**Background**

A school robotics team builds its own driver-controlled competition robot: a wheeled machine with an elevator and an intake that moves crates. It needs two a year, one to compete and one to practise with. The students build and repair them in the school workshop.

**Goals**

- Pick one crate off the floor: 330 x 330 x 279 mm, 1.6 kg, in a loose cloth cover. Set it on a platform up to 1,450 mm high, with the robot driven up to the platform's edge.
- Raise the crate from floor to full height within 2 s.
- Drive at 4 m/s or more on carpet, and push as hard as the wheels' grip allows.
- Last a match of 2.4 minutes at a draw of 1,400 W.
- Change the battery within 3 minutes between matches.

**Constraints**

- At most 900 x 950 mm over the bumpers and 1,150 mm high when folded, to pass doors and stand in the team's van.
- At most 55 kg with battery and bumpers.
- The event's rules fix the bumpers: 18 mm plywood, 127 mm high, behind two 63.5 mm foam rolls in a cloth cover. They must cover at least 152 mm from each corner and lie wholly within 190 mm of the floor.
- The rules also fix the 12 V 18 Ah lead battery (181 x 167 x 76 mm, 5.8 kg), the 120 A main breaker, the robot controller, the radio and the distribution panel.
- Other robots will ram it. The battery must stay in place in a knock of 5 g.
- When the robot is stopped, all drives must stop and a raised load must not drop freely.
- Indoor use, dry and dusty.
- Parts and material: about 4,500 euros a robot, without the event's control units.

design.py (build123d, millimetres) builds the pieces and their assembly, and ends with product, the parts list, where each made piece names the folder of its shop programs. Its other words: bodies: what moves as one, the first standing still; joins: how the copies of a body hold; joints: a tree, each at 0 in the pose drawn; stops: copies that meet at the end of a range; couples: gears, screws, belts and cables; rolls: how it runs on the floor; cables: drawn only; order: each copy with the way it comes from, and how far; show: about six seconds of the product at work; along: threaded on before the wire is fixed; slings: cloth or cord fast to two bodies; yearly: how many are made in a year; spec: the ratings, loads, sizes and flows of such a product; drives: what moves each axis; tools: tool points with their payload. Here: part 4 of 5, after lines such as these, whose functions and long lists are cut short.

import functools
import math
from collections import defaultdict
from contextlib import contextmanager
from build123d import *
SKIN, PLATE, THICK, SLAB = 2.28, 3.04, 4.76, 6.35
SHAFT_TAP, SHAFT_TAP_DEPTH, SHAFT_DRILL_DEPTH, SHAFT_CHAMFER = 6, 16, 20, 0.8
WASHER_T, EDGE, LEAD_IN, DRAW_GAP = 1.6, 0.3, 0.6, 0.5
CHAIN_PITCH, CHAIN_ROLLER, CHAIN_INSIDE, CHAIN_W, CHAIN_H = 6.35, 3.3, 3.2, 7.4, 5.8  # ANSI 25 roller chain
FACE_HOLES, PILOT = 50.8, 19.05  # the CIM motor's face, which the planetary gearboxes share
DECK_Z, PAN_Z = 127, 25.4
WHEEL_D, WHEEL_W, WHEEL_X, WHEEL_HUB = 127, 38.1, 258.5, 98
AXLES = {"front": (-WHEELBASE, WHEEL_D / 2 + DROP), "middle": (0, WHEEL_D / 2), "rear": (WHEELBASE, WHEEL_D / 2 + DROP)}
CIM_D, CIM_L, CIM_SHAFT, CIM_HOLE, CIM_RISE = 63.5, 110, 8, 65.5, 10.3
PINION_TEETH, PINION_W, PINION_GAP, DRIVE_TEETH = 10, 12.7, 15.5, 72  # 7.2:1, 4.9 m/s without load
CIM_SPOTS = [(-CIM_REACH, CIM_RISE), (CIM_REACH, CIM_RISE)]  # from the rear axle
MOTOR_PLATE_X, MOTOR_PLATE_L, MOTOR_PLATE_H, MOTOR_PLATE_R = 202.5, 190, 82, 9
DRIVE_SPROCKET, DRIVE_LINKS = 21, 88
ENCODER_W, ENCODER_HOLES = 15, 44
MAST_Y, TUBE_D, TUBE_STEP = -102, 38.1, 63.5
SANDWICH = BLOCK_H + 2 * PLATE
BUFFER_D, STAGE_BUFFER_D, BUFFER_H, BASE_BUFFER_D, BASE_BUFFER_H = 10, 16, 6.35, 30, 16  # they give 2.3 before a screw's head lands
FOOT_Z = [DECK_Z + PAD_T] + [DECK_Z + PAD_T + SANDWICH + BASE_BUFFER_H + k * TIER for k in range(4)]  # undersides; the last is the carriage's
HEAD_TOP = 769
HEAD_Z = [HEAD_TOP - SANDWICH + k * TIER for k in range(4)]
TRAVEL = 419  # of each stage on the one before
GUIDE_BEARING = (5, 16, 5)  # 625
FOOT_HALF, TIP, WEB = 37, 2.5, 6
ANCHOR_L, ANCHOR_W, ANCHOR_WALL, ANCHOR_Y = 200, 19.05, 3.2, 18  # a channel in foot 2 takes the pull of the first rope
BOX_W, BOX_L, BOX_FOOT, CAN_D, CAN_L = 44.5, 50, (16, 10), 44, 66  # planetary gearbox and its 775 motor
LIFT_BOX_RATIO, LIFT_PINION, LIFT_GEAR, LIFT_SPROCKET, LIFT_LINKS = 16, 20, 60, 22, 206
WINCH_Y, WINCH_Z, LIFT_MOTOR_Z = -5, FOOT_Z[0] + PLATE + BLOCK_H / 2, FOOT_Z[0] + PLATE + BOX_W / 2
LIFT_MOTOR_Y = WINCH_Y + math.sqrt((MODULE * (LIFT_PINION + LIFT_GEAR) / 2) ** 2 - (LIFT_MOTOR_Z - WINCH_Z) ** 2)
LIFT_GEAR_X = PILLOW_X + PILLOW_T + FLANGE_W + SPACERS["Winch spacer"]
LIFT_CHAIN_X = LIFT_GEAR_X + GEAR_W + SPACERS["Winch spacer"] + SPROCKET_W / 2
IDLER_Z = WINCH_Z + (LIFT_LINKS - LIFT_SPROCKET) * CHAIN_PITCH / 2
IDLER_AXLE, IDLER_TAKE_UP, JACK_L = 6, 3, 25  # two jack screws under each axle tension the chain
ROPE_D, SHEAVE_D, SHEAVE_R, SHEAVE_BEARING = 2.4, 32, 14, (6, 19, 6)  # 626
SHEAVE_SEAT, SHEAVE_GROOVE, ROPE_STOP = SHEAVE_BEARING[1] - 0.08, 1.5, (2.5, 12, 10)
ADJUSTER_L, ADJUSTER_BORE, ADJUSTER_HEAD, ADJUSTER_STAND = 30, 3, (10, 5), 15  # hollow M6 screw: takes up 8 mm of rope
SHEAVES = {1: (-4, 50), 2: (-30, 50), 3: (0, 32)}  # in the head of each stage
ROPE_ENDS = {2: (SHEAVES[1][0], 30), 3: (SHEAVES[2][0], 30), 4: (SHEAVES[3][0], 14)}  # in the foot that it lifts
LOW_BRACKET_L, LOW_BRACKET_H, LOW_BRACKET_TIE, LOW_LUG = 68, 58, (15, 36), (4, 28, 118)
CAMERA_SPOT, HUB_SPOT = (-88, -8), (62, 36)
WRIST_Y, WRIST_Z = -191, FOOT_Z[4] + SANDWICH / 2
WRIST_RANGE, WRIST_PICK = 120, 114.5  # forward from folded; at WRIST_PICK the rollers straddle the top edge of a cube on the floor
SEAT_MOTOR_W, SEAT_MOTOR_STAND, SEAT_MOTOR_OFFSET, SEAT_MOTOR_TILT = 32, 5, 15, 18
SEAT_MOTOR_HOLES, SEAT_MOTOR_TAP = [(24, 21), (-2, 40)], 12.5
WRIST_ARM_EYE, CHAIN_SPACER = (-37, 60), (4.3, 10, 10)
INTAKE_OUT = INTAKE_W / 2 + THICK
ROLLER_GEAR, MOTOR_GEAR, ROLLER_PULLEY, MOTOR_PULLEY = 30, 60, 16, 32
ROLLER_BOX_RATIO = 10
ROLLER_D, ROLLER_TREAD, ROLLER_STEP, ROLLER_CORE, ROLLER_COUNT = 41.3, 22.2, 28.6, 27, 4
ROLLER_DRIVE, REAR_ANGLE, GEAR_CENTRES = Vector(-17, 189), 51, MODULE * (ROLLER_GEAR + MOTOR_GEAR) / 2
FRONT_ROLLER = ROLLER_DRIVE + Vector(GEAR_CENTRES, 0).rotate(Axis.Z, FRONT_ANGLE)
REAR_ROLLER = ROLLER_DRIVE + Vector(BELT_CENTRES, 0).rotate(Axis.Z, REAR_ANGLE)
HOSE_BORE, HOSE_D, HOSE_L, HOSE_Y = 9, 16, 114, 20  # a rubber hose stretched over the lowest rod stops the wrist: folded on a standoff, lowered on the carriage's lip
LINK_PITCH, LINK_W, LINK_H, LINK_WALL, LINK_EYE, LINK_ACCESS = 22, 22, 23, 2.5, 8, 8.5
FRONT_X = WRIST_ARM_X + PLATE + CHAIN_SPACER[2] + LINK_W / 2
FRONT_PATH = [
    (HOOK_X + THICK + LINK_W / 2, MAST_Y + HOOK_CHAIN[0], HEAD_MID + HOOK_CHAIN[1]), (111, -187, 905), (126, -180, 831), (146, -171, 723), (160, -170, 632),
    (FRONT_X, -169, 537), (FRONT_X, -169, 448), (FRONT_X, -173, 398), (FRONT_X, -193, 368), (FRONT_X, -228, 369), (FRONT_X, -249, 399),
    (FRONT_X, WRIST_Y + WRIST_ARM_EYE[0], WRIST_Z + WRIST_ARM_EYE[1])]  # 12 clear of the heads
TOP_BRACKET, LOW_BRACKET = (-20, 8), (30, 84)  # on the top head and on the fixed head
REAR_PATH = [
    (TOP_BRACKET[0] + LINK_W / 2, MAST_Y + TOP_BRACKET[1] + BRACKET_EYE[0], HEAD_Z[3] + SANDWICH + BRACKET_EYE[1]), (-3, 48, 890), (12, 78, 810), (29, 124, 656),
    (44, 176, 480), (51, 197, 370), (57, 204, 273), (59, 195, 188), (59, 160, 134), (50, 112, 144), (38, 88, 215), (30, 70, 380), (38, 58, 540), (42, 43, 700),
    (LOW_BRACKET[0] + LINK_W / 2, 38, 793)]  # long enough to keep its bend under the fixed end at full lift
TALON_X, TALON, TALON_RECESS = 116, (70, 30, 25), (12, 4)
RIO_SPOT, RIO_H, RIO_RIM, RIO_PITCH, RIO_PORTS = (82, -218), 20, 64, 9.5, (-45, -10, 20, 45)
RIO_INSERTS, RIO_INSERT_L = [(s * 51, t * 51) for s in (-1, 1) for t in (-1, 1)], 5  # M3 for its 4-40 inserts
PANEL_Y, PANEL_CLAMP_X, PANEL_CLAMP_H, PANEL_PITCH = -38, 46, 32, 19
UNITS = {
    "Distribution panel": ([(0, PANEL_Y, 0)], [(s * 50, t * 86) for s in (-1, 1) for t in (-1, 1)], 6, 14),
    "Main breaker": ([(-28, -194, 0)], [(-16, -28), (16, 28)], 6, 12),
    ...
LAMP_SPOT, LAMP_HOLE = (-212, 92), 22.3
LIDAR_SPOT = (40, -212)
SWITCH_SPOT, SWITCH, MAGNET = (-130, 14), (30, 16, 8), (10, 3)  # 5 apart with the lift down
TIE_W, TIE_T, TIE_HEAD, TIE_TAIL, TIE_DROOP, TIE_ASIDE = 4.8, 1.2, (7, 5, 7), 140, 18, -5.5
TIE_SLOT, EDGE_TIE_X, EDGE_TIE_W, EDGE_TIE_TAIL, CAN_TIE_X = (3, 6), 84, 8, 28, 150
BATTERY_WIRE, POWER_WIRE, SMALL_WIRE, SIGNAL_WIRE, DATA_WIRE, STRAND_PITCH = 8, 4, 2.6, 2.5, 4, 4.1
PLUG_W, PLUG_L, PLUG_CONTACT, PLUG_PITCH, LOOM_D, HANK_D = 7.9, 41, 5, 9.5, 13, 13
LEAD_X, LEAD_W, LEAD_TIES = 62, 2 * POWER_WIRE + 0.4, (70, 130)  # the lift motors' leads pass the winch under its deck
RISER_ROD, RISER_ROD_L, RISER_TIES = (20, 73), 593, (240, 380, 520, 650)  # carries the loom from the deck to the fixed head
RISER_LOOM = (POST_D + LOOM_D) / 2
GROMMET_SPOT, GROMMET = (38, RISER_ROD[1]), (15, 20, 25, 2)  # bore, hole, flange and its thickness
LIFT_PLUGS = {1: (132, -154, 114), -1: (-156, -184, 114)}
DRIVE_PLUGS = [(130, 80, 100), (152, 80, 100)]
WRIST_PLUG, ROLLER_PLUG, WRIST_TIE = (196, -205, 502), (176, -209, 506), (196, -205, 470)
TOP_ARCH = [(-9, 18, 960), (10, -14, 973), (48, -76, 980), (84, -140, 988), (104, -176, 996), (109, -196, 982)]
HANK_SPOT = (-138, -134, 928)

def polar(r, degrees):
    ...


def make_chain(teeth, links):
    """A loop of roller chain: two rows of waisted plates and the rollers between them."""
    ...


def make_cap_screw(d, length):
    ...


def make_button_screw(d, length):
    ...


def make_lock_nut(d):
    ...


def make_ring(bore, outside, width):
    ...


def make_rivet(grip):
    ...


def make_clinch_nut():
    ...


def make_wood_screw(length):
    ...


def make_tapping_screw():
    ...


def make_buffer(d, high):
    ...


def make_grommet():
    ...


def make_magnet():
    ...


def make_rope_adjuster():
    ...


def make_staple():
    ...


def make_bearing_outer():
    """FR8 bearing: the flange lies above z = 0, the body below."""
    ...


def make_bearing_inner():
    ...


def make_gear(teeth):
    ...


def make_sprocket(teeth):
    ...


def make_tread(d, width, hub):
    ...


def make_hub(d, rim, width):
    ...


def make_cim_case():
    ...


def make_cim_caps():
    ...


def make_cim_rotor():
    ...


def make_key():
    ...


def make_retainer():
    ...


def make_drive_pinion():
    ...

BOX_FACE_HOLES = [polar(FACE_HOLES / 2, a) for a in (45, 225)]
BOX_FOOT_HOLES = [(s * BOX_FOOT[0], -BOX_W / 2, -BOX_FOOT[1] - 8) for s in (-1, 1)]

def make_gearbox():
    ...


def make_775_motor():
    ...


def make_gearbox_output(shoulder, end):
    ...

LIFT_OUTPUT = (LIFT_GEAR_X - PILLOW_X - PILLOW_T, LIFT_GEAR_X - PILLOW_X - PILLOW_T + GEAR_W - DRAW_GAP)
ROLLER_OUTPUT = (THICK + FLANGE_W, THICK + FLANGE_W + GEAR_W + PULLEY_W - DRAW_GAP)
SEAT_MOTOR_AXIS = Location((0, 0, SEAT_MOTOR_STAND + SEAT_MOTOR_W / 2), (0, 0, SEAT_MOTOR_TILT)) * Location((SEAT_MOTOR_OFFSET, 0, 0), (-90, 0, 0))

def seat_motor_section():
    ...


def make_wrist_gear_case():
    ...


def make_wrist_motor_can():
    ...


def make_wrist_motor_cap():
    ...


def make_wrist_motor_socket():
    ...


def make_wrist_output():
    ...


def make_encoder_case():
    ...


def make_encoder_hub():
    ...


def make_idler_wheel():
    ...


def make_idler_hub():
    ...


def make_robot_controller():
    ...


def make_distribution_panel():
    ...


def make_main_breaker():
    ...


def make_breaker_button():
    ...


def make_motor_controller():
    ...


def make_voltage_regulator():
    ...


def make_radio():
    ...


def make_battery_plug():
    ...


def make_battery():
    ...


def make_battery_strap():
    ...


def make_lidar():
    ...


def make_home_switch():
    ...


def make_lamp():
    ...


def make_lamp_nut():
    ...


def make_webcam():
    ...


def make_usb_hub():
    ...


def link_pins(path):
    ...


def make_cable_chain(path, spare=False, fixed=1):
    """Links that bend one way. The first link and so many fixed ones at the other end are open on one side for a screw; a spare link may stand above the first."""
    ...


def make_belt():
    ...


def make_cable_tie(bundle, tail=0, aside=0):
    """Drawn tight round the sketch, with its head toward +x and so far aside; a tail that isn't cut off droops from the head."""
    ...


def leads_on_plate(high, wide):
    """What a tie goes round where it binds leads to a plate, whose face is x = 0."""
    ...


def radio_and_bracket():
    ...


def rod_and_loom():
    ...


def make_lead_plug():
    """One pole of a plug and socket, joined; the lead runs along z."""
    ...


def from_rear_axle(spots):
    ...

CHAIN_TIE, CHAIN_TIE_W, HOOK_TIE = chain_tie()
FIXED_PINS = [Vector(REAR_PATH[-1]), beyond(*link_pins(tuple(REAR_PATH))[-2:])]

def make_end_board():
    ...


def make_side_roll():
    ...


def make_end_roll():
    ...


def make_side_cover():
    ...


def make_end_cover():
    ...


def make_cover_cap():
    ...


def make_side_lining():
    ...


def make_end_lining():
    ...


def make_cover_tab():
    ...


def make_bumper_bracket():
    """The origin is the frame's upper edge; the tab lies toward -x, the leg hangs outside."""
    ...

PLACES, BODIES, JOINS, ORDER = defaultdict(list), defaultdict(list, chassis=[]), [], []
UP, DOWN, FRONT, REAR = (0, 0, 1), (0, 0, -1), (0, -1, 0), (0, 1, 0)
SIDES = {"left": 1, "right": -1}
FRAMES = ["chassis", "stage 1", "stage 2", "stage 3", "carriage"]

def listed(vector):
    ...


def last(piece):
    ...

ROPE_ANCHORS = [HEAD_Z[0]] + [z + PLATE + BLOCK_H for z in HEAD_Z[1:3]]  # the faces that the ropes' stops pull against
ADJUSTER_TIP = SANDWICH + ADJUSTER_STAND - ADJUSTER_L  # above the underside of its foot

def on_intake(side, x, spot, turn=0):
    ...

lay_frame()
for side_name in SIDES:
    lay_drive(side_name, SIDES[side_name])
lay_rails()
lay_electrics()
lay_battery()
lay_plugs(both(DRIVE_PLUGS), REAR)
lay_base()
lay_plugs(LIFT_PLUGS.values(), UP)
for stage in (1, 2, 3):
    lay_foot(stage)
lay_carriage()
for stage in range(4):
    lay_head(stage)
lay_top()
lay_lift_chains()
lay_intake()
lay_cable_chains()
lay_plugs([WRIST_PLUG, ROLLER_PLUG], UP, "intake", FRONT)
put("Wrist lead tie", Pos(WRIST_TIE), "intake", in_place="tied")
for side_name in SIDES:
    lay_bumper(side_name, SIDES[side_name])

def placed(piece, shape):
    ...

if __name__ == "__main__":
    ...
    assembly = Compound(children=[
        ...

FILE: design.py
        *placed("End board", make_end_board()),  # End board
        *placed("Side roll", make_side_roll()),  # Side roll
        *placed("End roll", make_end_roll()),  # End roll
        *placed("Side cover", make_side_cover()),  # Side cover
        *placed("End cover", make_end_cover()),  # End cover
        *placed("Cover cap", make_cover_cap()),  # Cover cap
        *placed("Side lining", make_side_lining()),  # Side lining
        *placed("End lining", make_end_lining()),  # End lining
        *placed("Blue end lining", make_end_lining()),  # Blue end lining
        *placed("Cover tab", make_cover_tab()),  # Cover tab
        *placed("Bumper bracket", make_bumper_bracket()),  # Bumper bracket
        *placed("Flanged bearing outer ring", make_bearing_outer()),  # Flanged bearing outer ring
        *placed("Flanged bearing inner ring", make_bearing_inner()),  # Flanged bearing inner ring
        *placed("Drive motor can", make_cim_case()),  # Drive motor can
        *placed("Drive motor end caps", make_cim_caps()),  # Drive motor end caps
        *placed("Drive motor rotor", make_cim_rotor()),  # Drive motor rotor
        *placed("Key", make_key()),  # Key
        *placed("Pinion retainer", make_retainer()),  # Pinion retainer
        *placed("Drive pinion", make_drive_pinion()),  # Drive pinion
        *placed("Drive gear", make_gear(DRIVE_TEETH)),  # Drive gear
        *placed("Drive sprocket", make_sprocket(DRIVE_SPROCKET)),  # Drive sprocket
        *placed("Drive chain", make_chain(DRIVE_SPROCKET, DRIVE_LINKS)),  # Drive chain
        *placed("Drive encoder case", make_encoder_case()),  # Drive encoder case
        *placed("Drive encoder hub", make_encoder_hub()),  # Drive encoder hub
        *placed("Wheel hub", make_hub(WHEEL_HUB, WHEEL_W, WHEEL_W)),  # Wheel hub
        *placed("Wheel tread", make_tread(WHEEL_D, WHEEL_W, WHEEL_HUB)),  # Wheel tread
        *placed("Lift gearbox", make_gearbox()),  # Lift gearbox
        *placed("Lift motor", make_775_motor()),  # Lift motor
        *placed("Lift gearbox output", make_gearbox_output(*LIFT_OUTPUT)),  # Lift gearbox output
        *placed("Lift pinion", make_gear(LIFT_PINION)),  # Lift pinion
        *placed("Lift gear", make_gear(LIFT_GEAR)),  # Lift gear
        *placed("Lift sprocket", make_sprocket(LIFT_SPROCKET)),  # Lift sprocket
        *placed("Lift chain", make_chain(LIFT_SPROCKET, LIFT_LINKS)),  # Lift chain
        *placed("Idler sprocket", make_idler_wheel()),  # Idler sprocket
        *placed("Idler hub", make_idler_hub()),  # Idler hub
        *placed("Guide bearing", make_ring(*GUIDE_BEARING)),  # Guide bearing
        *placed("Sheave bearing outer ring", make_ring(10.2, *SHEAVE_BEARING[1:])),  # Sheave bearing outer ring
        *placed("Sheave bearing inner ring", make_ring(6, 10.1, SHEAVE_BEARING[2])),  # Sheave bearing inner ring
        *placed("Buffer", make_buffer(BUFFER_D, BUFFER_H)),  # Buffer
        *placed("Stage buffer", make_buffer(STAGE_BUFFER_D, BUFFER_H)),  # Stage buffer
        *placed("Base buffer", make_buffer(BASE_BUFFER_D, BASE_BUFFER_H)),  # Base buffer
        *placed("Wrist buffer", make_ring(HOSE_BORE, HOSE_D, HOSE_L)),  # Wrist buffer
        *placed("Grommet", make_grommet()),  # Grommet
        *placed("Roller gearbox", make_gearbox()),  # Roller gearbox
        *placed("Roller motor", make_775_motor()),  # Roller motor
        *placed("Roller gearbox output", make_gearbox_output(*ROLLER_OUTPUT)),  # Roller gearbox output
        *placed("Roller drive gear", make_gear(MOTOR_GEAR)),  # Roller drive gear
        *placed("Roller gear", make_gear(ROLLER_GEAR)),  # Roller gear
        *placed("Belt", make_belt()),  # Belt
        *placed("Roller hub", make_hub(ROLLER_CORE, ROLLER_TREAD, ROLLER_STEP)),  # Roller hub
        *placed("Roller tread", make_tread(ROLLER_D, ROLLER_TREAD, ROLLER_CORE)),  # Roller tread
        *placed("Wrist gear case", make_wrist_gear_case()),  # Wrist gear case
        *placed("Wrist motor can", make_wrist_motor_can()),  # Wrist motor can
        *placed("Wrist motor cap", make_wrist_motor_cap()),  # Wrist motor cap
        *placed("Wrist motor socket", make_wrist_motor_socket()),  # Wrist motor socket
        *placed("Wrist motor output", make_wrist_output()),  # Wrist motor output
        *placed("Front cable chain", make_cable_chain(FRONT_PATH, spare=True)),  # Front cable chain
        *placed("Rear cable chain", make_cable_chain(REAR_PATH, fixed=2)),  # Rear cable chain
        *placed("Robot controller", make_robot_controller()),  # Robot controller
        *placed("Distribution panel", make_distribution_panel()),  # Distribution panel
        *placed("Main breaker", make_main_breaker()),  # Main breaker
        *placed("Breaker button", make_breaker_button()),  # Breaker button
        *placed("Motor controller", make_motor_controller()),  # Motor controller
        *placed("Voltage regulator", make_voltage_regulator()),  # Voltage regulator
        *placed("Radio", make_radio()),  # Radio
        *placed("Battery plug", make_battery_plug()),  # Battery plug
        *placed("Battery", make_battery()),  # Battery
        *placed("Battery strap", make_battery_strap()),  # Battery strap
        *placed("Lidar", make_lidar()),  # Lidar
        *placed("Home switch", make_home_switch()),  # Home switch
        *placed("Home magnet", make_magnet()),  # Home magnet
        *placed("Signal lamp", make_lamp()),  # Signal lamp
        *placed("Signal lamp nut", make_lamp_nut()),  # Signal lamp nut
        *placed("Webcam", make_webcam()),  # Webcam
        *placed("USB hub", make_usb_hub()),  # USB hub
        *placed("Plate screw", make_cap_screw(4, 50)),  # Plate screw
        *placed("Upper standoff screw, nylon patch", make_cap_screw(4, 12)),  # Upper standoff screw, nylon patch
        *placed("Lower standoff screw, nylon patch", make_button_screw(4, 12)),  # Lower standoff screw, nylon patch
        *placed("Post screw, thread lock", make_cap_screw(4, 55)),  # Post screw, thread lock
        *placed("Base screw", make_cap_screw(4, 65)),  # Base screw
        *placed("Carriage screw, nylon patch", make_cap_screw(4, 70)),  # Carriage screw, nylon patch
        *placed("Short screw", make_button_screw(4, 12)),  # Short screw
        *placed("Unit screw, nylon patch", make_button_screw(4, 12)),  # Unit screw, nylon patch
        *placed("Insert screw, nylon patch", make_button_screw(3, 6)),  # Insert screw, nylon patch
        *placed("Plug screw", make_button_screw(3, 25)),  # Plug screw
        *placed("Regulator screw", make_button_screw(4, 25)),  # Regulator screw
        *placed("Controller screw", make_button_screw(4, 30)),  # Controller screw
        *placed("Panel screw", make_button_screw(6, 25)),  # Panel screw
        *placed("Keeper screw", make_button_screw(4, 16)),  # Keeper screw
        *placed("Pad screw", make_button_screw(4, 22)),  # Pad screw
        *placed("Jack screw, nylon patch", make_button_screw(4, JACK_L)),  # Jack screw, nylon patch
        *placed("Cable chain screw", make_button_screw(4, 14)),  # Cable chain screw
        *placed("Wrist arm screw", make_button_screw(4, 22)),  # Wrist arm screw
        *placed("Chain spacer", make_ring(*CHAIN_SPACER)),  # Chain spacer
        *placed("Guide screw", make_button_screw(5, 25)),  # Guide screw
        *placed("Motor screw, thread lock", make_button_screw(5, 12)),  # Motor screw, thread lock
        *placed("Bumper screw, nylon patch", make_button_screw(5, 12)),  # Bumper screw, nylon patch
        *placed("Wrist motor screw, thread lock", make_button_screw(5, 16)),  # Wrist motor screw, thread lock
        *placed("Rod screw, thread lock", make_button_screw(5, 16)),  # Rod screw, thread lock
        *placed("Motor plate screw, thread lock", make_button_screw(5, 14)),  # Motor plate screw, thread lock
        *placed("Idler screw", make_button_screw(6, 45)),  # Idler screw
        *placed("Shaft screw, nylon patch", make_button_screw(6, 12)),  # Shaft screw, nylon patch
        *placed("Sheave screw", make_button_screw(6, 30)),  # Sheave screw
        *placed("Cross screw", make_cap_screw(4, 65)),  # Cross screw
        *placed("Lock nut M3", make_lock_nut(3)),  # Lock nut M3
        *placed("Lock nut M4", make_lock_nut(4)),  # Lock nut M4
        *placed("Lock nut M5", make_lock_nut(5)),  # Lock nut M5
        *placed("Lock nut M6", make_lock_nut(6)),  # Lock nut M6
        *placed("Clinch nut", make_clinch_nut()),  # Clinch nut
        *placed("Hook screw", make_tapping_screw()),  # Hook screw
        *placed("Corner screw", make_wood_screw(45)),  # Corner screw
        *placed("Bracket screw", make_wood_screw(18)),  # Bracket screw
        *placed("Shaft washer", make_ring(6.4, 18, WASHER_T)),  # Shaft washer
        *placed("Rod washer", make_ring(5.3, 15, 1)),  # Rod washer
        *placed("Short rivet", make_rivet(2 * SKIN)),  # Short rivet
        *placed("Rivet", make_rivet(SKIN + PLATE)),  # Rivet
        *placed("Long rivet", make_rivet(2 * SKIN + PLATE)),  # Long rivet
        *placed("Anchor rivet", make_rivet(PLATE + ANCHOR_WALL)),  # Anchor rivet
        *placed("Motor tie", make_cable_tie(seat_motor_section())),  # Motor tie
        *placed("Chain tie", make_cable_tie(Rectangle(LINK_H, CHAIN_TIE_W), TIE_TAIL, TIE_ASIDE)),  # Chain tie
        *placed("Loom tie", make_cable_tie(Circle(LOOM_D / 2))),  # Loom tie
        *placed("Hank tie", make_cable_tie(Circle(HANK_D / 2))),  # Hank tie
        *placed("Wrist lead tie", make_cable_tie(SlotOverall(3 * SMALL_WIRE, SMALL_WIRE))),  # Wrist lead tie
        *placed("Edge tie", make_cable_tie(Rectangle(EDGE_TIE_W, PLATE + DATA_WIRE), EDGE_TIE_TAIL, TIE_T)),  # Edge tie
        *placed("Can tie", make_cable_tie(Circle(CIM_D / 2))),  # Can tie
        *placed("Radio tie", make_cable_tie(radio_and_bracket())),  # Radio tie
        *placed("Lead tie", make_cable_tie(leads_on_plate(POWER_WIRE, LEAD_W))),  # Lead tie
        *placed("Riser tie", make_cable_tie(rod_and_loom())),  # Riser tie
        *placed("Bracket tie", make_cable_tie(leads_on_plate(LOOM_D, LOOM_D))),  # Bracket tie
        *placed("Red lead plug", make_lead_plug()),  # Red lead plug
        *placed("Black lead plug", make_lead_plug()),  # Black lead plug
        *placed("Rope stop", make_ring(*ROPE_STOP)),  # Rope stop
        *placed("Rope adjuster", make_rope_adjuster()),  # Rope adjuster
        *placed("Staple", make_staple()),  # Staple
    ])


# ======== The product
PLATE_ALLOY, SHEET_ALLOY, SHAFT_ALLOY = "aluminium 6061-T6", "aluminium 5052-H32", "aluminium 7075-T6"
BARE, BLUE, GREY, BLACK = "aluminium", "#1560d0 plastic", "#3c3d40 plastic", "black plastic"
HEX_BEARING = "flanged ball bearing FR8ZZ, 12.7 hexagon bore, 28.575 x 7.94"
CIM = "brushed DC motor CIM, 12 V 337 W, 5300 rpm, 2.41 N m at stall, with suppressor"
LIFT_MOTOR = f"planetary gear motor {LIFT_BOX_RATIO}:1, 775 brushed motor 12 V 347 W 18700 rpm, 11 N m at stall, with magnetic encoder and suppressor"
ROLLER_MOTOR = f"planetary gear motor {ROLLER_BOX_RATIO}:1, 775 brushed motor 12 V 347 W 18700 rpm, 7 N m at stall, with suppressor"
WRIST_MOTOR = "worm gear motor 179:1 (car seat), 12 V 24 rpm, 22 N m at stall, self-locking, with Hall encoder and suppressor"
ENCODER = "magnetic through-bore encoder 5 V, 12.7 hexagon, 8192 steps"
WHEEL, ROLLER = "wheel 127 x 38, grey rubber tread, 12.7 hexagon bore", "wheel 41 x 22, grey rubber tread, 12.7 hexagon bore"
GEAR_60, IDLER = "spur gear 60 teeth, 20 DP, 12.7 hexagon bore", "idler sprocket 25 chain, 22 teeth, with ball bearing, bore 6"
BREAKER, LAMP = "main circuit breaker 120 A with red stop button", "amber signal lamp 12 V 1 W, 22 mm panel mount"
TIE, PLUG = "cable tie 4.8 x 250, nylon, 220 N", "keyed single-pole plug and socket, 55 A with 5.3 mm2 wire"
PITCHES = {3: 0.5, 4: 0.7, 5: 0.8, 6: 1}


def made(folder, material, finish):
    return {"folder": folder, "material": material, "finish": finish}


def bought(what, material, finish, grams, **more):
    return {"bought": what, "material": material, "finish": finish, "grams": grams, **more}


def tap(d, start, run):
    return {"male": False, "d": d, "pitch": PITCHES[d], "from": listed(Vector(start)), "to": listed(Vector(start) + Vector(run))}


BOX_THREADS = [tap(5, p, (0, 0, -10)) for p in BOX_FACE_HOLES] + [tap(5, p, (0, 10, 0)) for p in BOX_FOOT_HOLES]
PIECES = {
    "Belly pan": made("belly_pan", SHEET_ALLOY, BARE),
    "Left channel": made("left_channel", SHEET_ALLOY, BARE),
    "Right channel": made("right_channel", SHEET_ALLOY, BARE),
    "Front rail": made("front_rail", SHEET_ALLOY, BARE),
    "Rear rail": made("rear_rail", SHEET_ALLOY, BARE),
    "Bridge": made("bridge", SHEET_ALLOY, BARE),
    "Bridge filler": made("bridge_filler", SHEET_ALLOY, BARE),
    "Cleat": made("cleat", SHEET_ALLOY, BARE),
    "Battery stop": made("battery_stop", SHEET_ALLOY, BARE),
    "Radio bracket": made("radio_bracket", SHEET_ALLOY, BARE),
    "Motor plate": made("motor_plate", PLATE_ALLOY, BARE),
    "Motor spacer": made("motor_spacer", PLATE_ALLOY, BARE),
    "Pinion spacer": made("pinion_spacer", PLATE_ALLOY, BARE),
    "Axle": made("axle", SHAFT_ALLOY, BARE),
    "Rear axle": made("rear_axle", SHAFT_ALLOY, BARE),
    "Winch shaft": made("winch_shaft", SHAFT_ALLOY, BARE),
    "Wrist shaft": made("wrist_shaft", SHAFT_ALLOY, BARE),
    "Front roller shaft": made("front_roller_shaft", SHAFT_ALLOY, BARE),
    "Rear roller shaft": made("rear_roller_shaft", SHAFT_ALLOY, BARE),
    "Axle spacer": made("axle_spacer", "PETG", BLACK),
    "Encoder spacer": made("encoder_spacer", "PETG", BLACK),
    "Sprocket spacer": made("sprocket_spacer", "PETG", BLACK),
    "Gear spacer": made("gear_spacer", "PETG", BLACK),
    "Winch spacer": made("winch_spacer", "PETG", BLACK),
    "Roller spacer": made("roller_spacer", "PETG", BLACK),
    "Pulley spacer": made("pulley_spacer", "PETG", BLACK),
    "Mast pad": made("mast_pad", "plywood", "plywood"),
    "Base plate": made("base_plate", PLATE_ALLOY, BARE),
    "Base top plate": made("base_top_plate", PLATE_ALLOY, BARE),
    "Foot plate 1": made("foot_plate_1", PLATE_ALLOY, BARE),
    "Foot plate 2": made("foot_plate_2", PLATE_ALLOY, BARE),
    "Foot plate 3": made("foot_plate_3", PLATE_ALLOY, BARE),
    "Head plate 0": made("head_plate_0", PLATE_ALLOY, BARE),
    "Head plate 1": made("head_plate_1", PLATE_ALLOY, BARE),
    "Head plate 2": made("head_plate_2", PLATE_ALLOY, BARE),
    "Head rib": made("head_rib", PLATE_ALLOY, "#17171a anodised aluminium"),
    "Head beam": made("head_beam", PLATE_ALLOY, "#17171a anodised aluminium"),
    "Anchor channel": made("anchor_channel", PLATE_ALLOY, BARE),
    "Top plate": made("top_plate", PLATE_ALLOY, BARE),
    "Fixed tube": made("fixed_tube", PLATE_ALLOY, BARE),
    "Stage tube": made("stage_tube", PLATE_ALLOY, BARE),
    "Tube clamp": made("tube_clamp", "PETG", BLUE),
    "Grey tube clamp": made("tube_clamp", "PETG", GREY),
    "Guide fork": made("guide_fork", "PETG", GREY),
    "Blue guide fork": made("guide_fork", "PETG", BLUE),
    "Lower carriage fork": made("lower_carriage_fork", "PETG", GREY),
    "Upper carriage fork": made("upper_carriage_fork", "PETG", GREY),
    "Standoff": made("standoff", PLATE_ALLOY, BARE),
    "Long standoff": made("long_standoff", PLATE_ALLOY, BARE),
    "Tapped standoff": made("tapped_standoff", PLATE_ALLOY, BARE),
    "Stop post": made("stop_post", PLATE_ALLOY, BARE),
    "Riser rod": made("riser_rod", PLATE_ALLOY, BARE),
    "Hook": made("hook", PLATE_ALLOY, BARE),
    "Shelf": made("shelf", SHEET_ALLOY, BARE),
    "Chain bracket": made("chain_bracket", SHEET_ALLOY, BARE),
    "Low chain bracket": made("low_chain_bracket", SHEET_ALLOY, BARE),
    "Pillow block": made("pillow_block", PLATE_ALLOY, BARE),
    "Chain comb": made("chain_comb", PLATE_ALLOY, BARE),
    "Chain keeper": made("chain_keeper", "PETG", BLACK),
    "Idler cheek": made("idler_cheek", PLATE_ALLOY, BARE),
    "Sheave block": made("sheave_block", "PETG", BLACK),
    "Sheave": made("sheave", "acetal (POM)", BLACK),
    "Carriage bottom plate": made("carriage_bottom_plate", PLATE_ALLOY, BARE),
    "Carriage top plate": made("carriage_top_plate", PLATE_ALLOY, BARE),
    "Carriage cap": made("carriage_cap", PLATE_ALLOY, BARE),
    "Wrist block": made("wrist_block", "PETG", GREY),
    "Wrist jaw": made("wrist_jaw", PLATE_ALLOY, BARE),
    "Wrist arm": made("wrist_arm", PLATE_ALLOY, BARE),
    "Intake plate": made("intake_plate", PLATE_ALLOY, BARE),
    "Cross rod": made("cross_rod", PLATE_ALLOY, "#17171a anodised aluminium"),
    "Motor pulley": made("motor_pulley", "PETG", BLACK),
    "Roller pulley": made("roller_pulley", "PETG", BLACK),
    "Side board": made("side_board", "plywood", "plywood"),
    "End board": made("end_board", "plywood", "plywood"),
    "Side roll": made("side_roll", "foam", "#d8d8d0 foam"),
    "End roll": made("end_roll", "foam", "#d8d8d0 foam"),
    "Side cover": made("side_cover", "fabric", "#1f33a8 fabric"),
    "End cover": made("end_cover", "fabric", "#1f33a8 fabric"),
    "Cover cap": made("cover_cap", "fabric", "#1f33a8 fabric"),
    "Side lining": made("side_lining", "fabric", "#a3162a fabric"),
    "End lining": made("end_lining", "fabric", "#a3162a fabric"),
    "Blue end lining": made("end_lining", "fabric", "#1f33a8 fabric"),
    "Cover tab": made("cover_tab", "fabric", "#5565d0 fabric"),
    "Bumper bracket": made("bumper_bracket", SHEET_ALLOY, BARE),
    "Flanged bearing outer ring": bought(HEX_BEARING, "bearing steel", "steel", 15),
    "Flanged bearing inner ring": bought(HEX_BEARING, "bearing steel", "steel", 9),
    "Drive motor can": bought(CIM, "steel", "black paint", 560),
    "Drive motor end caps": bought(CIM, "aluminium", "aluminium", 190, threads=[tap(5, (s * FACE_HOLES / 2, 0, 0), (0, 0, -6)) for s in (-1, 1)]),
    "Drive motor rotor": bought(CIM, "steel", "steel", 520),
    "Key": bought("parallel key DIN 6885 2 x 2 x 12", "steel C45", "steel", 0.4),
    "Pinion retainer": bought("push-on retaining ring for a plain 8 mm shaft, 15 x 0.3", "spring steel", "blackened steel", 0.3, flexible=True),
    "Drive pinion": bought("spur pinion 10 teeth for the centre distance of 12, 20 DP, bore 8 with keyway, case-hardened", "case-hardening steel 16MnCr5", "blackened steel", 11),
    "Drive gear": bought("spur gear 72 teeth, 20 DP, 12.7 hexagon bore", "aluminium 7075-T6", "#8a8570 anodised aluminium", 130),
    "Drive sprocket": bought("sprocket 25 chain, 21 teeth, 12.7 hexagon bore", "aluminium 7075-T6", "aluminium", 14),
    "Drive chain": bought("roller chain ANSI 25 (04C-1), 88 pitches", "steel", "blackened steel", 78),
    "Drive encoder case": bought(ENCODER, "PC", "black plastic", 18, threads=[tap(4, (s * ENCODER_HOLES / 2, 0, 0), (0, 0, ENCODER_W - 0.5)) for s in (-1, 1)]),
    "Drive encoder hub": bought(ENCODER, "PC", "black plastic", 5),
    "Wheel hub": bought(WHEEL, "PP", "#3a3c3e plastic", 140),
    "Wheel tread": bought(WHEEL, "TPE", "#a9a9a4 rubber", 210),
    "Lift gearbox": bought(LIFT_MOTOR, "aluminium", "#17171a anodised aluminium", 290, threads=BOX_THREADS),
    "Lift motor": bought(LIFT_MOTOR, "steel", "zinc steel", 365),
    "Lift gearbox output": bought(LIFT_MOTOR, "steel", "steel", 55, threads=[tap(6, (0, 0, LIFT_OUTPUT[1]), (0, 0, -SHAFT_TAP_DEPTH))]),
    "Lift pinion": bought("spur gear 20 teeth, 20 DP, 12.7 hexagon bore, case-hardened", "case-hardening steel 16MnCr5", "blackened steel", 32),
    "Lift gear": bought(GEAR_60, "aluminium 7075-T6", "#8a8570 anodised aluminium", 95),
    "Lift sprocket": bought("sprocket 25 chain, 22 teeth, 12.7 hexagon bore", "aluminium 7075-T6", "aluminium", 15),
    "Lift chain": bought("roller chain ANSI 25 (04C-1), 206 pitches", "steel", "blackened steel", 180),
    "Idler sprocket": bought(IDLER, "steel", "steel", 45),
    "Idler hub": bought(IDLER, "steel", "steel", 5),
    "Guide bearing": {"bought": "BEARING 625"},
    "Sheave bearing outer ring": {"bought": "BEARING 626"},
    "Sheave bearing inner ring": {"bought": "BEARING 626"},
    "Buffer": bought("self-adhesive rubber buffer 10 x 6.35", "rubber", "black rubber", 0.5),
    "Stage buffer": bought("self-adhesive rubber buffer 16 x 6.35", "rubber", "black rubber", 1.3),
    "Base buffer": bought("self-adhesive rubber buffer 30 x 16", "rubber", "black rubber", 11),
    "Wrist buffer": bought("rubber hose 9 x 16, 114 long", "rubber", "black rubber", 18),
    "Grommet": bought("rubber grommet for a 20 mm hole, 20 x 15, 3 mm panel", "rubber", "black rubber", 2, flexible=True),
    "Roller gearbox": bought(ROLLER_MOTOR, "aluminium", "#17171a anodised aluminium", 230, threads=BOX_THREADS),
    "Roller motor": bought(ROLLER_MOTOR, "steel", "zinc steel", 365),
    "Roller gearbox output": bought(ROLLER_MOTOR, "steel", "steel", 70, threads=[tap(6, (0, 0, ROLLER_OUTPUT[1]), (0, 0, -SHAFT_TAP_DEPTH))]),
    "Roller drive gear": bought(GEAR_60, "aluminium 7075-T6", "#8a8570 anodised aluminium", 95),
    "Roller gear": bought("spur gear 30 teeth, 20 DP, 12.7 hexagon bore, case-hardened", "case-hardening steel 16MnCr5", "#55544e steel", 76),
    "Belt": bought("timing belt HTD 5M, 9 wide, endless, 310 long, 62 teeth", "rubber", "black rubber", 10, flexible=True),
    "Roller hub": bought(ROLLER, "PP", "black plastic", 9),
    "Roller tread": bought(ROLLER, "TPE", "#9a9d9c rubber", 18),
    "Wrist gear case": bought(WRIST_MOTOR, "PA6-GF30", "black plastic", 110, threads=[tap(5, (*p, 0), (0, 0, SEAT_MOTOR_TAP)) for p in SEAT_MOTOR_HOLES]),
    "Wrist motor can": bought(WRIST_MOTOR, "steel", "zinc steel", 300),
    "Wrist motor cap": bought(WRIST_MOTOR, "PA6", "#e4e0cc plastic", 10),
    "Wrist motor socket": bought(WRIST_MOTOR, "PA6", "#c9c4a8 plastic", 8),
    "Wrist motor output": bought(WRIST_MOTOR, "steel", "steel", 45),
    "Front cable chain": bought("cable chain 17 x 19 inside, 22 pitch, 0.8 m", "PA6", "black plastic", 190),
    "Rear cable chain": bought("cable chain 17 x 19 inside, 22 pitch, 1.6 m", "PA6", "black plastic", 385),
    "Robot controller": bought("robot controller NI roboRIO, 12 V 45 W, CAN, Ethernet", "ABS", "#6d7175 plastic", 330, threads=[tap(3, (x, y, 0), (0, 0, RIO_INSERT_L)) for x, y in RIO_INSERTS]),
    "Distribution panel": bought("power distribution panel 12 V, 16 channels with 20 to 40 A resetting breakers", "PC", "black plastic", 720),
    "Main breaker": bought(BREAKER, "PA6", "black plastic", 105),
    "Breaker button": bought(BREAKER, "PA6", "red plastic", 2),
    "Motor controller": bought("motor controller Talon SRX, 12 V 60 A (100 A peak), CAN, encoder input", "aluminium", "#17171a anodised aluminium", 105),
    "Voltage regulator": bought("voltage regulator module 12 V 2 A and 5 V 2 A", "ABS", "black plastic", 50),
    "Radio": bought("Wi-Fi radio OM5P, 12 V 1 A", "ABS", "white plastic", 130),
    "Battery plug": bought("two-pole battery plug and socket SB50, 120 A", "PC", "red plastic", 90),
    "Battery": bought("sealed lead-acid battery 12 V 18 Ah", "ABS", "black plastic", 5800),
    "Battery strap": bought("hook-and-loop strap 50 x 600", "fabric", "black fabric", 25),
    "Lidar": bought("lidar range sensor 5 V 135 mA, 40 m", "ABS", "black plastic", 22),
    "Home switch": bought("Hall switch 5 V, flat, trips 8 mm from its magnet", "PBT", "black plastic", 15),
    "Home magnet": {"bought": "MAGNET 10x3"},
    "Signal lamp": bought(LAMP, "PC", "#ff9a10 plastic", 40, threads=[{"male": True, "d": 22, "pitch": 1.5, "from": [0, 0, 0], "to": [0, 0, -28]}]),
    "Signal lamp nut": bought(LAMP, "PA6", "black plastic", 3, threads=[{"male": False, "d": 22, "pitch": 1.5, "from": [0, 0, 0], "to": [0, 0, 6]}]),
    "Webcam": bought("USB webcam 720p, 5 V, with clip", "ABS", "black plastic", 90),
    "USB hub": bought("USB hub, four ports, 5 V", "ABS", "black plastic", 40),
    "Plate screw": {"bought": "ISO4762 M4x50", "finish": "blackened steel"},
    "Upper standoff screw, nylon patch": {"bought": "ISO4762 M4x12", "finish": "blackened steel"},
    "Lower standoff screw, nylon patch": {"bought": "ISO7380 M4x12", "finish": "zinc steel"},
    "Post screw, thread lock": {"bought": "ISO4762 M4x55", "finish": "blackened steel"},
    "Base screw": {"bought": "ISO4762 M4x65", "finish": "blackened steel"},
    "Carriage screw, nylon patch": {"bought": "ISO4762 M4x70", "finish": "blackened steel"},
    "Short screw": {"bought": "ISO7380 M4x12", "finish": "zinc steel"},
    "Unit screw, nylon patch": {"bought": "ISO7380 M4x12", "finish": "zinc steel"},
    "Insert screw, nylon patch": {"bought": "ISO7380 M3x6", "finish": "zinc steel"},
    "Plug screw": {"bought": "ISO7380 M3x25", "finish": "zinc steel"},
    "Regulator screw": {"bought": "ISO7380 M4x25", "finish": "zinc steel"},
    "Controller screw": {"bought": "ISO7380 M4x30", "finish": "zinc steel"},
    "Panel screw": {"bought": "ISO7380 M6x25", "finish": "zinc steel"},
    "Keeper screw": {"bought": "ISO7380 M4x16", "finish": "zinc steel"},
    "Pad screw": {"bought": "ISO7380 M4x22", "finish": "zinc steel"},
    "Jack screw, nylon patch": {"bought": "ISO7380 M4x25", "finish": "zinc steel"},
    "Cable chain screw": {"bought": "ISO7380 M4x14", "finish": "zinc steel"},
    "Wrist arm screw": {"bought": "ISO7380 M4x22", "finish": "zinc steel"},
    "Chain spacer": bought("round spacer 10 x 10 for M4, nylon", "PA6", "black plastic", 0.8),
    "Guide screw": {"bought": "ISO7380 M5x25", "finish": "zinc steel"},
    "Motor screw, thread lock": {"bought": "ISO7380 M5x12", "finish": "zinc steel"},
    "Bumper screw, nylon patch": {"bought": "ISO7380 M5x12", "finish": "zinc steel"},
    "Wrist motor screw, thread lock": {"bought": "ISO7380 M5x16", "finish": "zinc steel"},
    "Rod screw, thread lock": {"bought": "ISO7380 M5x16", "finish": "zinc steel"},
    "Motor plate screw, thread lock": {"bought": "ISO7380 M5x14", "finish": "zinc steel"},
    "Idler screw": {"bought": "ISO7380 M6x45", "finish": "zinc steel"},
    "Shaft screw, nylon patch": {"bought": "ISO7380 M6x12", "finish": "zinc steel"},
    "Sheave screw": {"bought": "ISO7380 M6x30", "finish": "zinc steel"},
    "Cross screw": {"bought": "ISO4762 M4x65", "finish": "zinc steel"},  # a cap head, since domed M4 screws aren't sold so long
    "Lock nut M3": {"bought": "ISO10511 M3"},
    "Lock nut M4": {"bought": "ISO10511 M4"},
    "Lock nut M5": {"bought": "ISO7040 M5"},
    "Lock nut M6": {"bought": "ISO7040 M6"},
    "Clinch nut": {"bought": "CLINCH M5"},
    "Hook screw": {"bought": "TAPPING 4.2x13"},
    "Corner screw": {"bought": "WOOD 4x45"},
    "Bracket screw": {"bought": "WOOD 4x18"},
    "Shaft washer": bought("large or penny washer ISO7093 M6, 18 x 1.6, zinc steel", "steel", "zinc steel", 2.8),
    "Rod washer": bought("large or penny washer ISO7093 M5, 15 x 1, zinc steel", "steel", "zinc steel", 1.2),
    "Short rivet": bought("blind rivet 4.8 x 10, dome, aluminium, grip 4 to 6", "aluminium", "aluminium", 1.2, set=True),
    "Rivet": bought("blind rivet 4.8 x 10, dome, aluminium, grip 4 to 6", "aluminium", "aluminium", 1.2, set=True),
    "Long rivet": bought("blind rivet 4.8 x 12, dome, aluminium, grip 6 to 8", "aluminium", "aluminium", 1.3, set=True),
    "Anchor rivet": bought("blind rivet 4.8 x 12, dome, aluminium, grip 6 to 8", "aluminium", "aluminium", 1.3, set=True),
    "Motor tie": bought(TIE, "PA6", "#1c35c8 plastic", 1.4, flexible=True),
    "Chain tie": bought(TIE, "PA6", "#1c35c8 plastic", 1.4, flexible=True),
    "Loom tie": bought(TIE, "PA6", "#1c35c8 plastic", 1.4, flexible=True),
    "Hank tie": bought(TIE, "PA6", "#1c35c8 plastic", 1.4, flexible=True),
    "Wrist lead tie": bought(TIE, "PA6", "#1c35c8 plastic", 1.4, flexible=True),
    "Edge tie": bought(TIE, "PA6", "#1c35c8 plastic", 1.4, flexible=True),
    "Can tie": bought(TIE, "PA6", BLACK, 1.4, flexible=True),
    "Radio tie": bought(TIE, "PA6", "white plastic", 1.4, flexible=True),
    "Lead tie": bought(TIE, "PA6", BLACK, 1.4, flexible=True),
    "Riser tie": bought(TIE, "PA6", BLACK, 1.4, flexible=True),
    "Bracket tie": bought(TIE, "PA6", BLACK, 1.4, flexible=True),
    "Red lead plug": bought(f"{PLUG}, red", "PC", "#d0231c plastic", 7),
    "Black lead plug": bought(f"{PLUG}, black", "PC", "black plastic", 7),
    "Rope stop": bought("rope stopper bead 12 x 10 for 2.4 rope, which is knotted behind it", "PA6", "black plastic", 1.2),
    "Rope adjuster": bought("cable adjusting screw M6 x 30, hollow, knurled head", "steel", "zinc steel", 7, threads=[{"male": True, "d": 6, "pitch": 1, "from": [0, 0, 0], "to": [0, 0, -ADJUSTER_L]}]),
    "Staple": bought("staple 53/10, crown 11.4 x leg 10, fine wire", "zinc steel", "zinc steel", 0.1),
}
FOLDERS = {entry["folder"]: name for name, entry in reversed(PIECES.items()) if "folder" in entry}


def hinge(name, on, y, z, x=0, **more):
    return {"name": name, "type": "hinge", "on": on, "moves": name, "at": listed((x, y, z)), "axis": [1, 0, 0], **more}


# The controller lowers the wrist before it lifts, since the folded intake would meet head 2 after 86 of the travel.
JOINTS = [{"name": FRAMES[k], "type": "slide", "on": FRAMES[k - 1], "moves": FRAMES[k], "at": [0, MAST_Y, FOOT_Z[k]], "axis": [0, 0, 1], "range": [0, TRAVEL], "after": {"wrist": 45}} for k in (1, 2, 3, 4)]
JOINTS += [{**hinge("intake", "carriage", WRIST_Y, WRIST_Z, range=[0, WRIST_RANGE]), "name": "wrist"}, hinge("winch", "chassis", WINCH_Y, WINCH_Z)]
JOINTS += [hinge(name, "intake", WRIST_Y + spot.X, WRIST_Z + spot.Y) for name, spot in (("front roller", FRONT_ROLLER), ("rear roller", REAR_ROLLER), ("roller motor", ROLLER_DRIVE))]
JOINTS += [hinge(f"sheave {k}", FRAMES[k], MAST_Y + y, HEAD_Z[k] + SANDWICH / 2, x) for k, (x, y) in SHEAVES.items()]
COUPLES = [
    {"follows": "roller motor", "drive": "front roller", "ratio": -ROLLER_GEAR / MOTOR_GEAR, "between": ["Roller drive gear-1", "Roller gear-1"]},
    {"follows": "rear roller", "drive": "roller motor", "between": ["Roller pulley-1", "Motor pulley-1"], "belt": "Belt-1"},
]
# The motors turn the winch, and its chains lift stage 1 by the combs; the couples name the joint that is commanded as the driver
COUPLES += [{"follows": "winch", "drive": "stage 1", "ratio": -360 / (LIFT_SPROCKET * CHAIN_PITCH), "between": [f"Lift sprocket-{n}", f"Chain comb-{n}"], "belt": f"Lift chain-{n}"} for n in (1, 2)]
# The ropes only pull up, and weight brings stages 2, 3 and the carriage down; the couples hold both ways
COUPLES += [{"follows": FRAMES[k + 1], "drive": FRAMES[k], "ratio": 1, "cable": True} for k in SHEAVES]
DRIVES = [  # the speeds are those without load
    {"joint": "stage 1", "by": ["Lift gearbox-1", "Lift gearbox output-1"], "rated": 620, "peak": 990, "speed": 850},  # both lift motors, at their controllers' 55 A; one is named
    {"joint": "wrist", "by": ["Wrist gear case-1", "Wrist motor output-1"], "rated": 10, "peak": 22, "speed": 144, "brake": True},  # the worm locks itself and there is no other brake; a cube, whose middle hangs beyond the nip, asks 11.5 for the second of its swing
    {"joint": "front roller", "by": ["Roller gearbox-1", "Roller gearbox output-1"], "rated": 0.7, "peak": 1.2, "speed": 22000},  # at its controller's 55 A
]
for n, (side_name, sign) in enumerate(SIDES.items()):
    wheels = {axle: f"{side_name} {axle} wheel" for axle in AXLES}
    JOINTS += [hinge(wheels[axle], "chassis", y, z, sign * WHEEL_X) for axle, (y, z) in AXLES.items()]
    JOINTS += [hinge(f"{side_name} motor {k}", "chassis", y, z, sign * MOTOR_PLATE_X) for k, (y, z) in enumerate(from_rear_axle(CIM_SPOTS), 1)]
    JOINTS += [hinge(f"{side_name} lift motor", "chassis", LIFT_MOTOR_Y, LIFT_MOTOR_Z, sign * LIFT_GEAR_X), hinge(f"{side_name} idler", "chassis", WINCH_Y, IDLER_Z, sign * LIFT_CHAIN_X)]
    front, mid_inner, mid_outer, rear = (f"Drive sprocket-{4 * n + k}" for k in (1, 2, 3, 4))
    COUPLES += [{"follows": f"{side_name} motor {k}", "drive": wheels["rear"], "ratio": -DRIVE_TEETH / PINION_TEETH, "between": [f"Drive pinion-{2 * n + k}", f"Drive gear-{n + 1}"]} for k in (1, 2)]
    COUPLES += [
        {"follows": wheels["middle"], "drive": wheels["rear"], "between": [mid_inner, rear], "belt": f"Drive chain-{2 * n + 1}"},
        {"follows": wheels["front"], "drive": wheels["middle"], "between": [front, mid_outer], "belt": f"Drive chain-{2 * n + 2}"},
        {"follows": f"{side_name} lift motor", "drive": "winch", "ratio": -LIFT_GEAR / LIFT_PINION, "between": [f"Lift pinion-{n + 1}", f"Lift gear-{n + 1}"]},
        {"follows": f"{side_name} idler", "drive": "winch", "between": [f"Idler sprocket-{n + 1}", f"Lift sprocket-{n + 1}"], "belt": f"Lift chain-{n + 1}"},
    ]
    # The peak is that of a side's two motors at their controllers' 55 A, about where the wheels slip; one motor is named
    DRIVES += [{"joint": wheels["rear"], "by": [f"Drive motor can-{2 * n + 1}", f"Drive motor rotor-{2 * n + 1}"], "rated": 8.5, "peak": 14, "speed": 4400}]
DOWN_STOPS = [("Foot plate 1-1", "Base buffer-1"), ("Foot plate 2-1", "Stage buffer-1"), ("Foot plate 3-1", "Stage buffer-3"), ("Carriage bottom plate-1", "Stage buffer-5")]
UP_STOPS = [("Foot plate 1-2", "Buffer-1"), ("Foot plate 2-2", "Buffer-3"), ("Foot plate 3-2", "Buffer-5"), ("Carriage cap-1", "Buffer-7")]
STOPS = [{"joint": FRAMES[k], "at": end, "between": list(pair)} for end, pairs in ((0, DOWN_STOPS), (TRAVEL, UP_STOPS)) for k, pair in enumerate(pairs, 1)]
STOPS += [{"joint": "wrist", "at": end, "between": ["Wrist buffer-1", other]} for end, other in ((0, last("Long standoff")), (WRIST_RANGE, "Carriage bottom plate-1"))]
PINCH = (FRONT_ROLLER + REAR_ROLLER) / 2

RED, DARK, WHITE, GREEN, YELLOW = "#c8201c plastic", "black plastic", "white plastic", "#1f8f6a plastic", "#d8c030 plastic"
INWARD, OUTWARD = (-1, 0, 0), (1, 0, 0)


def stops_of(route):
    """A route lists points, each with its heading where that matters; a body's name says what carries the points after it."""
    body, stops = "chassis", []
    for item in route:
        if isinstance(item, str):
            body = item
        else:
            point, way = item if isinstance(item, list) else (item, (0, 0, 0))
            stops.append([body, Vector(point), Vector(way)])
    for (_, a, _), stop, (_, b, _) in zip(stops[:1] + stops, stops, stops[1:] + stops[-1:]):
        before, after = stop[1] - a, b - stop[1]
        if stop[2].length == 0:
            stop[2] = before * (after.length**2 + 0.01) + after * (before.length**2 + 0.01)
        stop[2] = stop[2].normalized()
    return stops


def cable(d, colour, *route):
    return {"d": d, "finish": colour, "through": [[body, listed(point), listed(way)] for body, point, way in stops_of(route)]}

def pair(d, colours, apart, *route):
    """Two leads side by side."""
    return [cable(d, colour, *[item for body, point, way in stops_of(route) for item in (body, [point + Vector(apart) * s / 2, way])]) for colour, s in zip(colours, (1, -1))]


def arch(a, b, rise):
    top, run = (Vector(a) + b) / 2, Vector(b) - a
    return [a, UP], [(top.X, top.Y, max(a[2], b[2]) + rise), (run.X, run.Y, 0)], [b, DOWN]


def into_plug(spot, way):
    return [[Vector(spot) - Vector(way) * reach, way] for reach in (PLUG_L / 2, PLUG_CONTACT)]


def out_of_plug(spot, way):
    return [[Vector(spot) + Vector(way) * reach, way] for reach in (PLUG_CONTACT, PLUG_L / 2)]


def strand(route, place):
    """One of the six wires of a loom, which lie round its middle."""
    shifted, (across, out, _) = [], polar(STRAND_PITCH, 30 + 60 * place)
    for body, point, way in stops_of(route):
        side = Vector(1, 0, 0).cross(way).normalized()
        shifted += [body, [point + side * out + way.cross(side) * across, way]]
    return shifted


def beside(route, x):
    return [[point + (x, 0, 0), way] for _, point, way in stops_of(route)]


def rope(k):
    """From the head before, over the sheave of stage k, down to the foot of the next frame."""
    (x, y), z = SHEAVES[k], HEAD_Z[k] + SANDWICH / 2
    rear, front, top = MAST_Y + y + SHEAVE_R, MAST_Y + ROPE_ENDS[k + 1][1], FOOT_Z[k + 1] + SANDWICH + ADJUSTER_STAND + ADJUSTER_HEAD[1]
    over = [[(x, MAST_Y + y + p.X, z + p.Y), (0, -p.Y, p.X)] for p in (polar(SHEAVE_R, a) for a in range(0, 181, 45))]
    start, end = (x, rear, ROPE_ANCHORS[k - 1] - ROPE_STOP[2]), (x, front, FOOT_Z[k + 1] + ADJUSTER_TIP - ROPE_STOP[2])
    return cable(ROPE_D, "#b9b9b4 plastic", FRAMES[k - 1], start, (x, rear, HEAD_Z[k - 1] + SANDWICH), FRAMES[k], *over, FRAMES[k + 1], [(x, front, top), DOWN], end)


def controller(n, along, aside=0):
    """A point on top of motor controller n; along counts away from the panel."""
    x, y, _ = UNITS["Motor controller"][0][n]
    return (x + math.copysign(1, x) * along, y + aside, PAN_Z + TALON[2])


def panel(side, k):
    return (side * PANEL_CLAMP_X, PANEL_Y + (k - 3.5) * PANEL_PITCH, PAN_Z + PANEL_CLAMP_H)


def port(k):
    return (RIO_SPOT[0] + RIO_PORTS[k], RIO_SPOT[1] + RIO_RIM, PAN_Z + RIO_H + 10)


def header(side, k):
    return (RIO_SPOT[0] + side * RIO_RIM, RIO_SPOT[1] + (k - 4.5) * RIO_PITCH, PAN_Z + RIO_H + 5)


WRIST_CONTROLLER, ROLLER_CONTROLLER, LIFT_CONTROLLERS, DRIVE_CONTROLLERS = 0, 4, {-1: 1, 1: 5}, {-1: (2, 3), 1: (6, 7)}
REAR_PINS, FRONT_PINS = link_pins(tuple(REAR_PATH))[::-1], link_pins(tuple(FRONT_PATH))
RISER_X, RISER_Y, BRACKET_LOOM = RISER_ROD[0] + RISER_LOOM, MAST_Y + RISER_ROD[1], (LOW_BRACKET[0] + LOOM_D / 2, MAST_Y + LOW_BRACKET[1] + LOW_BRACKET_TIE[0])
RISER = [[(GROMMET_SPOT[0], RISER_Y - 30, 106), REAR], [(GROMMET_SPOT[0], RISER_Y, FOOT_Z[0] - 3), UP], *[[(RISER_X, RISER_Y, z), UP] for z in RISER_TIES]]
RISER += [[(*BRACKET_LOOM, z), UP] for z in (HEAD_Z[0], HEAD_TOP + LOW_BRACKET_TIE[1], 842)] + [[(39, 17, 863), REAR], [(REAR_PATH[-1][0], FIXED_PINS[1].Y, 842), DOWN]]
REAR_LOOM = [*RISER, *REAR_PINS[:38], "stage 1", *REAR_PINS[38:48:2], "stage 2", *REAR_PINS[48:58:2], "stage 3", *REAR_PINS[58:], *TOP_ARCH[:2]]
WRIST_LOOP = [[(FRONT_X, -211, 447), (0, 0.77, 0.64)], (176, -193, 456), [(190, -177, 435), DOWN], [(192, -197, 413), FRONT], "intake", [(192, -219, 435), UP]]  # 180 of wire for a span of 140 with the wrist down
LOOM = [*REAR_LOOM, *TOP_ARCH[2:], *FRONT_PINS[:22:2], "carriage", *FRONT_PINS[22:], *WRIST_LOOP]
SOCKET, INTO_SOCKET = (on_intake(1, INTAKE_OUT, (0, 0)) * SEAT_MOTOR_AXIS * Pos(30, 0, 84)).position, (0, *tuple(polar(-1, 90 + SEAT_MOTOR_TILT))[:2])
ROLLER_TERMINAL, INTO_RADIO = Vector(-20, WRIST_Y + ROLLER_DRIVE.X + CAN_D / 2, WRIST_Z + ROLLER_DRIVE.Y), (-0.64, -0.77, 0)

CABLES = [rope(k) for k in SHEAVES]
CABLES += [  # battery, plug, main breaker, panel
    cable(BATTERY_WIRE, RED, [(72, 142.5, 81), FRONT], (74, 106, 70), (56, 92, 40), [(21, 92, 33), INWARD]),
    cable(BATTERY_WIRE, DARK, [(-72, 142.5, 81), FRONT], [(-42, 110, 90), (1, 0, 0.15)], [(22, 110, 98), OUTWARD], [(55, 110, 66), DOWN], [(21, 108, 33), INWARD]),
    cable(BATTERY_WIRE, RED, [(-61, 92, 33), INWARD], [(-91, 64, 54), (0, -1, 0.6)], (-66, 4, 92), (-36, -90, 104), (-36, -146, 96), [(-36, -168, 51.4), DOWN]),
    cable(BATTERY_WIRE, DARK, [(-61, 108, 33), INWARD], (-104, 76, 58), (-68, 20, 106), (-18, -56, 100), (-12, -98, 90), [(-12, -116, 51.4), DOWN]),
    cable(BATTERY_WIRE, RED, *arch((-20, -220, 51.4), (12, -116, 51.4), 48)),
]
for n, k in enumerate((0, 1, 2, 3, 0, 1, 3, 5)):  # panel to motor controllers
    CABLES += pair(POWER_WIRE, (RED, DARK), (0, 8, 0), *arch(panel(-1 if n < 4 else 1, k), controller(n, -32.5), 38 - 5 * (n % 4) if n < 4 else 20))
CABLES += pair(SMALL_WIRE, (RED, DARK), (6, 0, 0), *arch(panel(1, 2), port(0), 38))  # to the robot controller
CABLES += pair(SMALL_WIRE, (RED, DARK), (0, 6, 0), *arch(panel(-1, 6), (-110, -6, PAN_Z + 20), 24))  # to the regulator
BUS = [port(1)] + [controller(n, -22, s * 10) for n in (4, 5, 6, 7) for s in (-1, 1)] + [controller(n, -22, s * 10) for n in (3, 2, 1, 0) for s in (1, -1)] + [(-26, -118, PAN_Z + 26)]
CABLES += [cable(SIGNAL_WIRE, YELLOW, *arch(a, b, min(math.dist(a, b) / 2, 66))) for a, b in zip(BUS[::2], BUS[1::2])]  # CAN
for sign in SIDES.values():  # drive motors, lift motor and drive encoder of each side
    for s, output, lead in ((1, WHITE, RED), (-1, GREEN, DARK)):
        wide, close = s * PLUG_PITCH / 2, s * LEAD_W / 4
        for n, (x, py, pz), (y, z) in zip(DRIVE_CONTROLLERS[sign], DRIVE_PLUGS, from_rear_axle(CIM_SPOTS)):
            plug, cap = (sign * x + wide, py, pz), sign * (MOTOR_PLATE_X - CIM_L + 3) + wide
            start = controller(n, 32.5, 5 * s)
            CABLES += [cable(POWER_WIRE, output, [start, UP], [(plug[0], start[1] + 42, 84 + sign * s), (0, 1, 0.15)], *into_plug(plug, REAR))]
            CABLES += [cable(POWER_WIRE, lead, *out_of_plug(plug, REAR), (plug[0] - sign * 8, 128, 114 + (y > 200) * 4), (cap + sign * 8, y - 16, 128), [(cap + sign * 3, y, z + CIM_D / 2), DOWN])]
        (x, y, z), under = LIFT_PLUGS[sign], FOOT_Z[0] - POWER_WIRE / 2
        to_deck = [(sign * 86, -132, 162), [(sign * (LEAD_X + 2), -115, 141), (-0.1 * sign, 0.3, -1)], [(sign * LEAD_X, -92, 125), REAR], *[[(sign * LEAD_X, MAST_Y + tie, under), REAR] for tie in LEAD_TIES]]
        to_motor = [[(sign * 58, 68, under - 1), REAR], [(sign * 40, 86, 152), (-0.8 * sign, 0, 1)], [(sign * 18, LIFT_MOTOR_Y + CAN_D / 2, LIFT_MOTOR_Z), FRONT]]
        CABLES += [cable(POWER_WIRE, output, [controller(LIFT_CONTROLLERS[sign], 32.5, 5 * s), UP], *into_plug((x + wide, y, z), UP))]
        CABLES += [cable(POWER_WIRE, lead, *out_of_plug((x + wide, y, z), UP), (x - sign * 18 + wide, y + 10, 160), *beside(to_deck + to_motor, close))]
    CABLES += [cable(SIGNAL_WIRE, DARK, [(sign * 196, 0, AXLES["middle"][1] + 19), UP], [(sign * 183, 0, 99), (-sign, 0, 0)], [controller(DRIVE_CONTROLLERS[sign][1], 22, 11), DOWN])]
CABLES += [  # lift encoder, radio supply, Ethernet, lidar, home switch, signal lamp
    cable(SIGNAL_WIRE, DARK, [(85, LIFT_MOTOR_Y + BOX_W / 2, LIFT_MOTOR_Z), REAR], (88, 90, 142), (100, 60, 114), (128, -40, 96), [controller(LIFT_CONTROLLERS[1], 22, 11), DOWN]),
    cable(SIGNAL_WIRE, DARK, [(-128, -44, PAN_Z + 20), UP], (-122, -74, 104), (-64, -170, 112), (-48, -208, 104), [(-61.5, -235.2, 100), INTO_RADIO]),
    cable(DATA_WIRE, DARK, [port(3), UP], (122, -184, 104), (80, -256, 108), (6, -240, 110), (-30, -204, 90), [(-61.5, -235.2, 80), INTO_RADIO]),
    cable(SIGNAL_WIRE, GREEN, [(LIDAR_SPOT[0] + 10, LIDAR_SPOT[1], PAN_Z + 39), OUTWARD], (120, -204, 82), [header(1, 6), DOWN]),
    cable(SIGNAL_WIRE, DARK, [(SWITCH_SPOT[0], MAST_Y + SWITCH_SPOT[1] - SWITCH[1] / 2, 187), FRONT], [(SWITCH_SPOT[0], -138, 187), FRONT], (-112, -166, 168), (-40, -172, 116), (6, -176, 90), [header(-1, 9), DOWN]),
    cable(SIGNAL_WIRE, DARK, [(*LAMP_SPOT, DECK_Z - 28), DOWN], (-212, 74, 82), (-210, 30, 98), [(-186, 2, 103), OUTWARD], (-160, -4, 101), (-108, -52, 102), (-76, -130, 118), (-16, -164, 120), (12, -184, 90), [header(-1, 8), DOWN]),
]
for colour, s in ((RED, 1), (DARK, -1)):  # roller motor and wrist motor
    aside = Vector(s * PLUG_PITCH / 2, 0, 0)
    to_roller = [[(158 + 2 * s, -201, 543 + 4 * s), (-1, 0.45, 0)], (128, -183, 523 + 2 * s), (92, -168, 508 + 2.5 * s), (46, -164, 516 + 2.5 * s), (0, -156 + 2 * s, 546), [ROLLER_TERMINAL + aside, FRONT]]
    to_wrist = [(172, -200 + 3 * s, 540 + 2 * s), (140, -194 + 3 * s, 522), (116, -184 + 3 * s, 500), [SOCKET + (0, 3 * s, s), INTO_SOCKET]]
    CABLES += [
        cable(POWER_WIRE, colour, [controller(ROLLER_CONTROLLER, 32.5, 5 * s), UP], (122, -122 + 5 * s, 98), (66, -106 + 5 * s, 106 + 4 * s), *strand(LOOM, 2.5 - 1.5 * s), *into_plug(aside + ROLLER_PLUG, UP)),
        cable(POWER_WIRE, colour, "intake", *out_of_plug(aside + ROLLER_PLUG, UP), *to_roller),
        cable(SMALL_WIRE, colour, [controller(WRIST_CONTROLLER, 32.5, 5 * s), UP], (-122, -170 + 4 * s, 104), (10, -122 + 4 * s, 114), *strand(LOOM, 2.5 - 2.5 * s), [Vector(WRIST_TIE) + (s * SMALL_WIRE, 0, 0), UP], *into_plug(aside + WRIST_PLUG, UP)),
        cable(SMALL_WIRE, colour, "intake", *out_of_plug(aside + WRIST_PLUG, UP), *to_wrist),
    ]
CABLES += [  # wrist encoder, USB to the hub, webcam
    cable(SIGNAL_WIRE, WHITE, [header(-1, 7), UP], (24, -160, 108), *strand(LOOM, 2), (170, -203, 478), (142, -196, 506), (120, -184, 496), [SOCKET + (5, 0, 0), INTO_SOCKET]),
    cable(DATA_WIRE, DARK, [port(2), UP], (108, -142, 112), [(EDGE_TIE_X, MAST_Y - FOOT_HALF + EDGE_TIE_W / 2, FOOT_Z[0] - DATA_WIRE / 2), INWARD], (46, -112, 116), *strand(REAR_LOOM, 3), (14, -50, 956), [(HUB_SPOT[0] - 15, -74, 932), OUTWARD]),
    cable(DATA_WIRE, DARK, "stage 3", [(HUB_SPOT[0], MAST_Y, 931), FRONT], (40, -128, 934), (-20, -112, 930), (-62, -80, 932), (-96, -86, 928), [(-114, -112, 927), (-0.4, -1, 0)], [Vector(HANK_SPOT) + (0, 3, 0), INWARD], [Vector(HANK_SPOT) + (-16, 3, 0), INWARD], [Vector(HANK_SPOT) + (-32, 3, 16), UP], [Vector(HANK_SPOT) + (-18, 12, 31), (1, 0.8, 0)], (-130, -100, 956), [(-104, -82, 950), OUTWARD], [(CAMERA_SPOT[0], MAST_Y + CAMERA_SPOT[1] + 12, 947), FRONT]),
]

product = {
    "name": "Competition robot with elevator and roller intake",
    "yearly": 2,
    "pieces": PIECES,
    "bodies": dict(BODIES),
    "joins": JOINS,  # "glue" is a buffer's own adhesive, the magnet's epoxy, or foam tape under a sensor, the hub and the webcam
    "joints": JOINTS,
    "stops": STOPS,
    "couples": COUPLES,
    "drives": DRIVES,
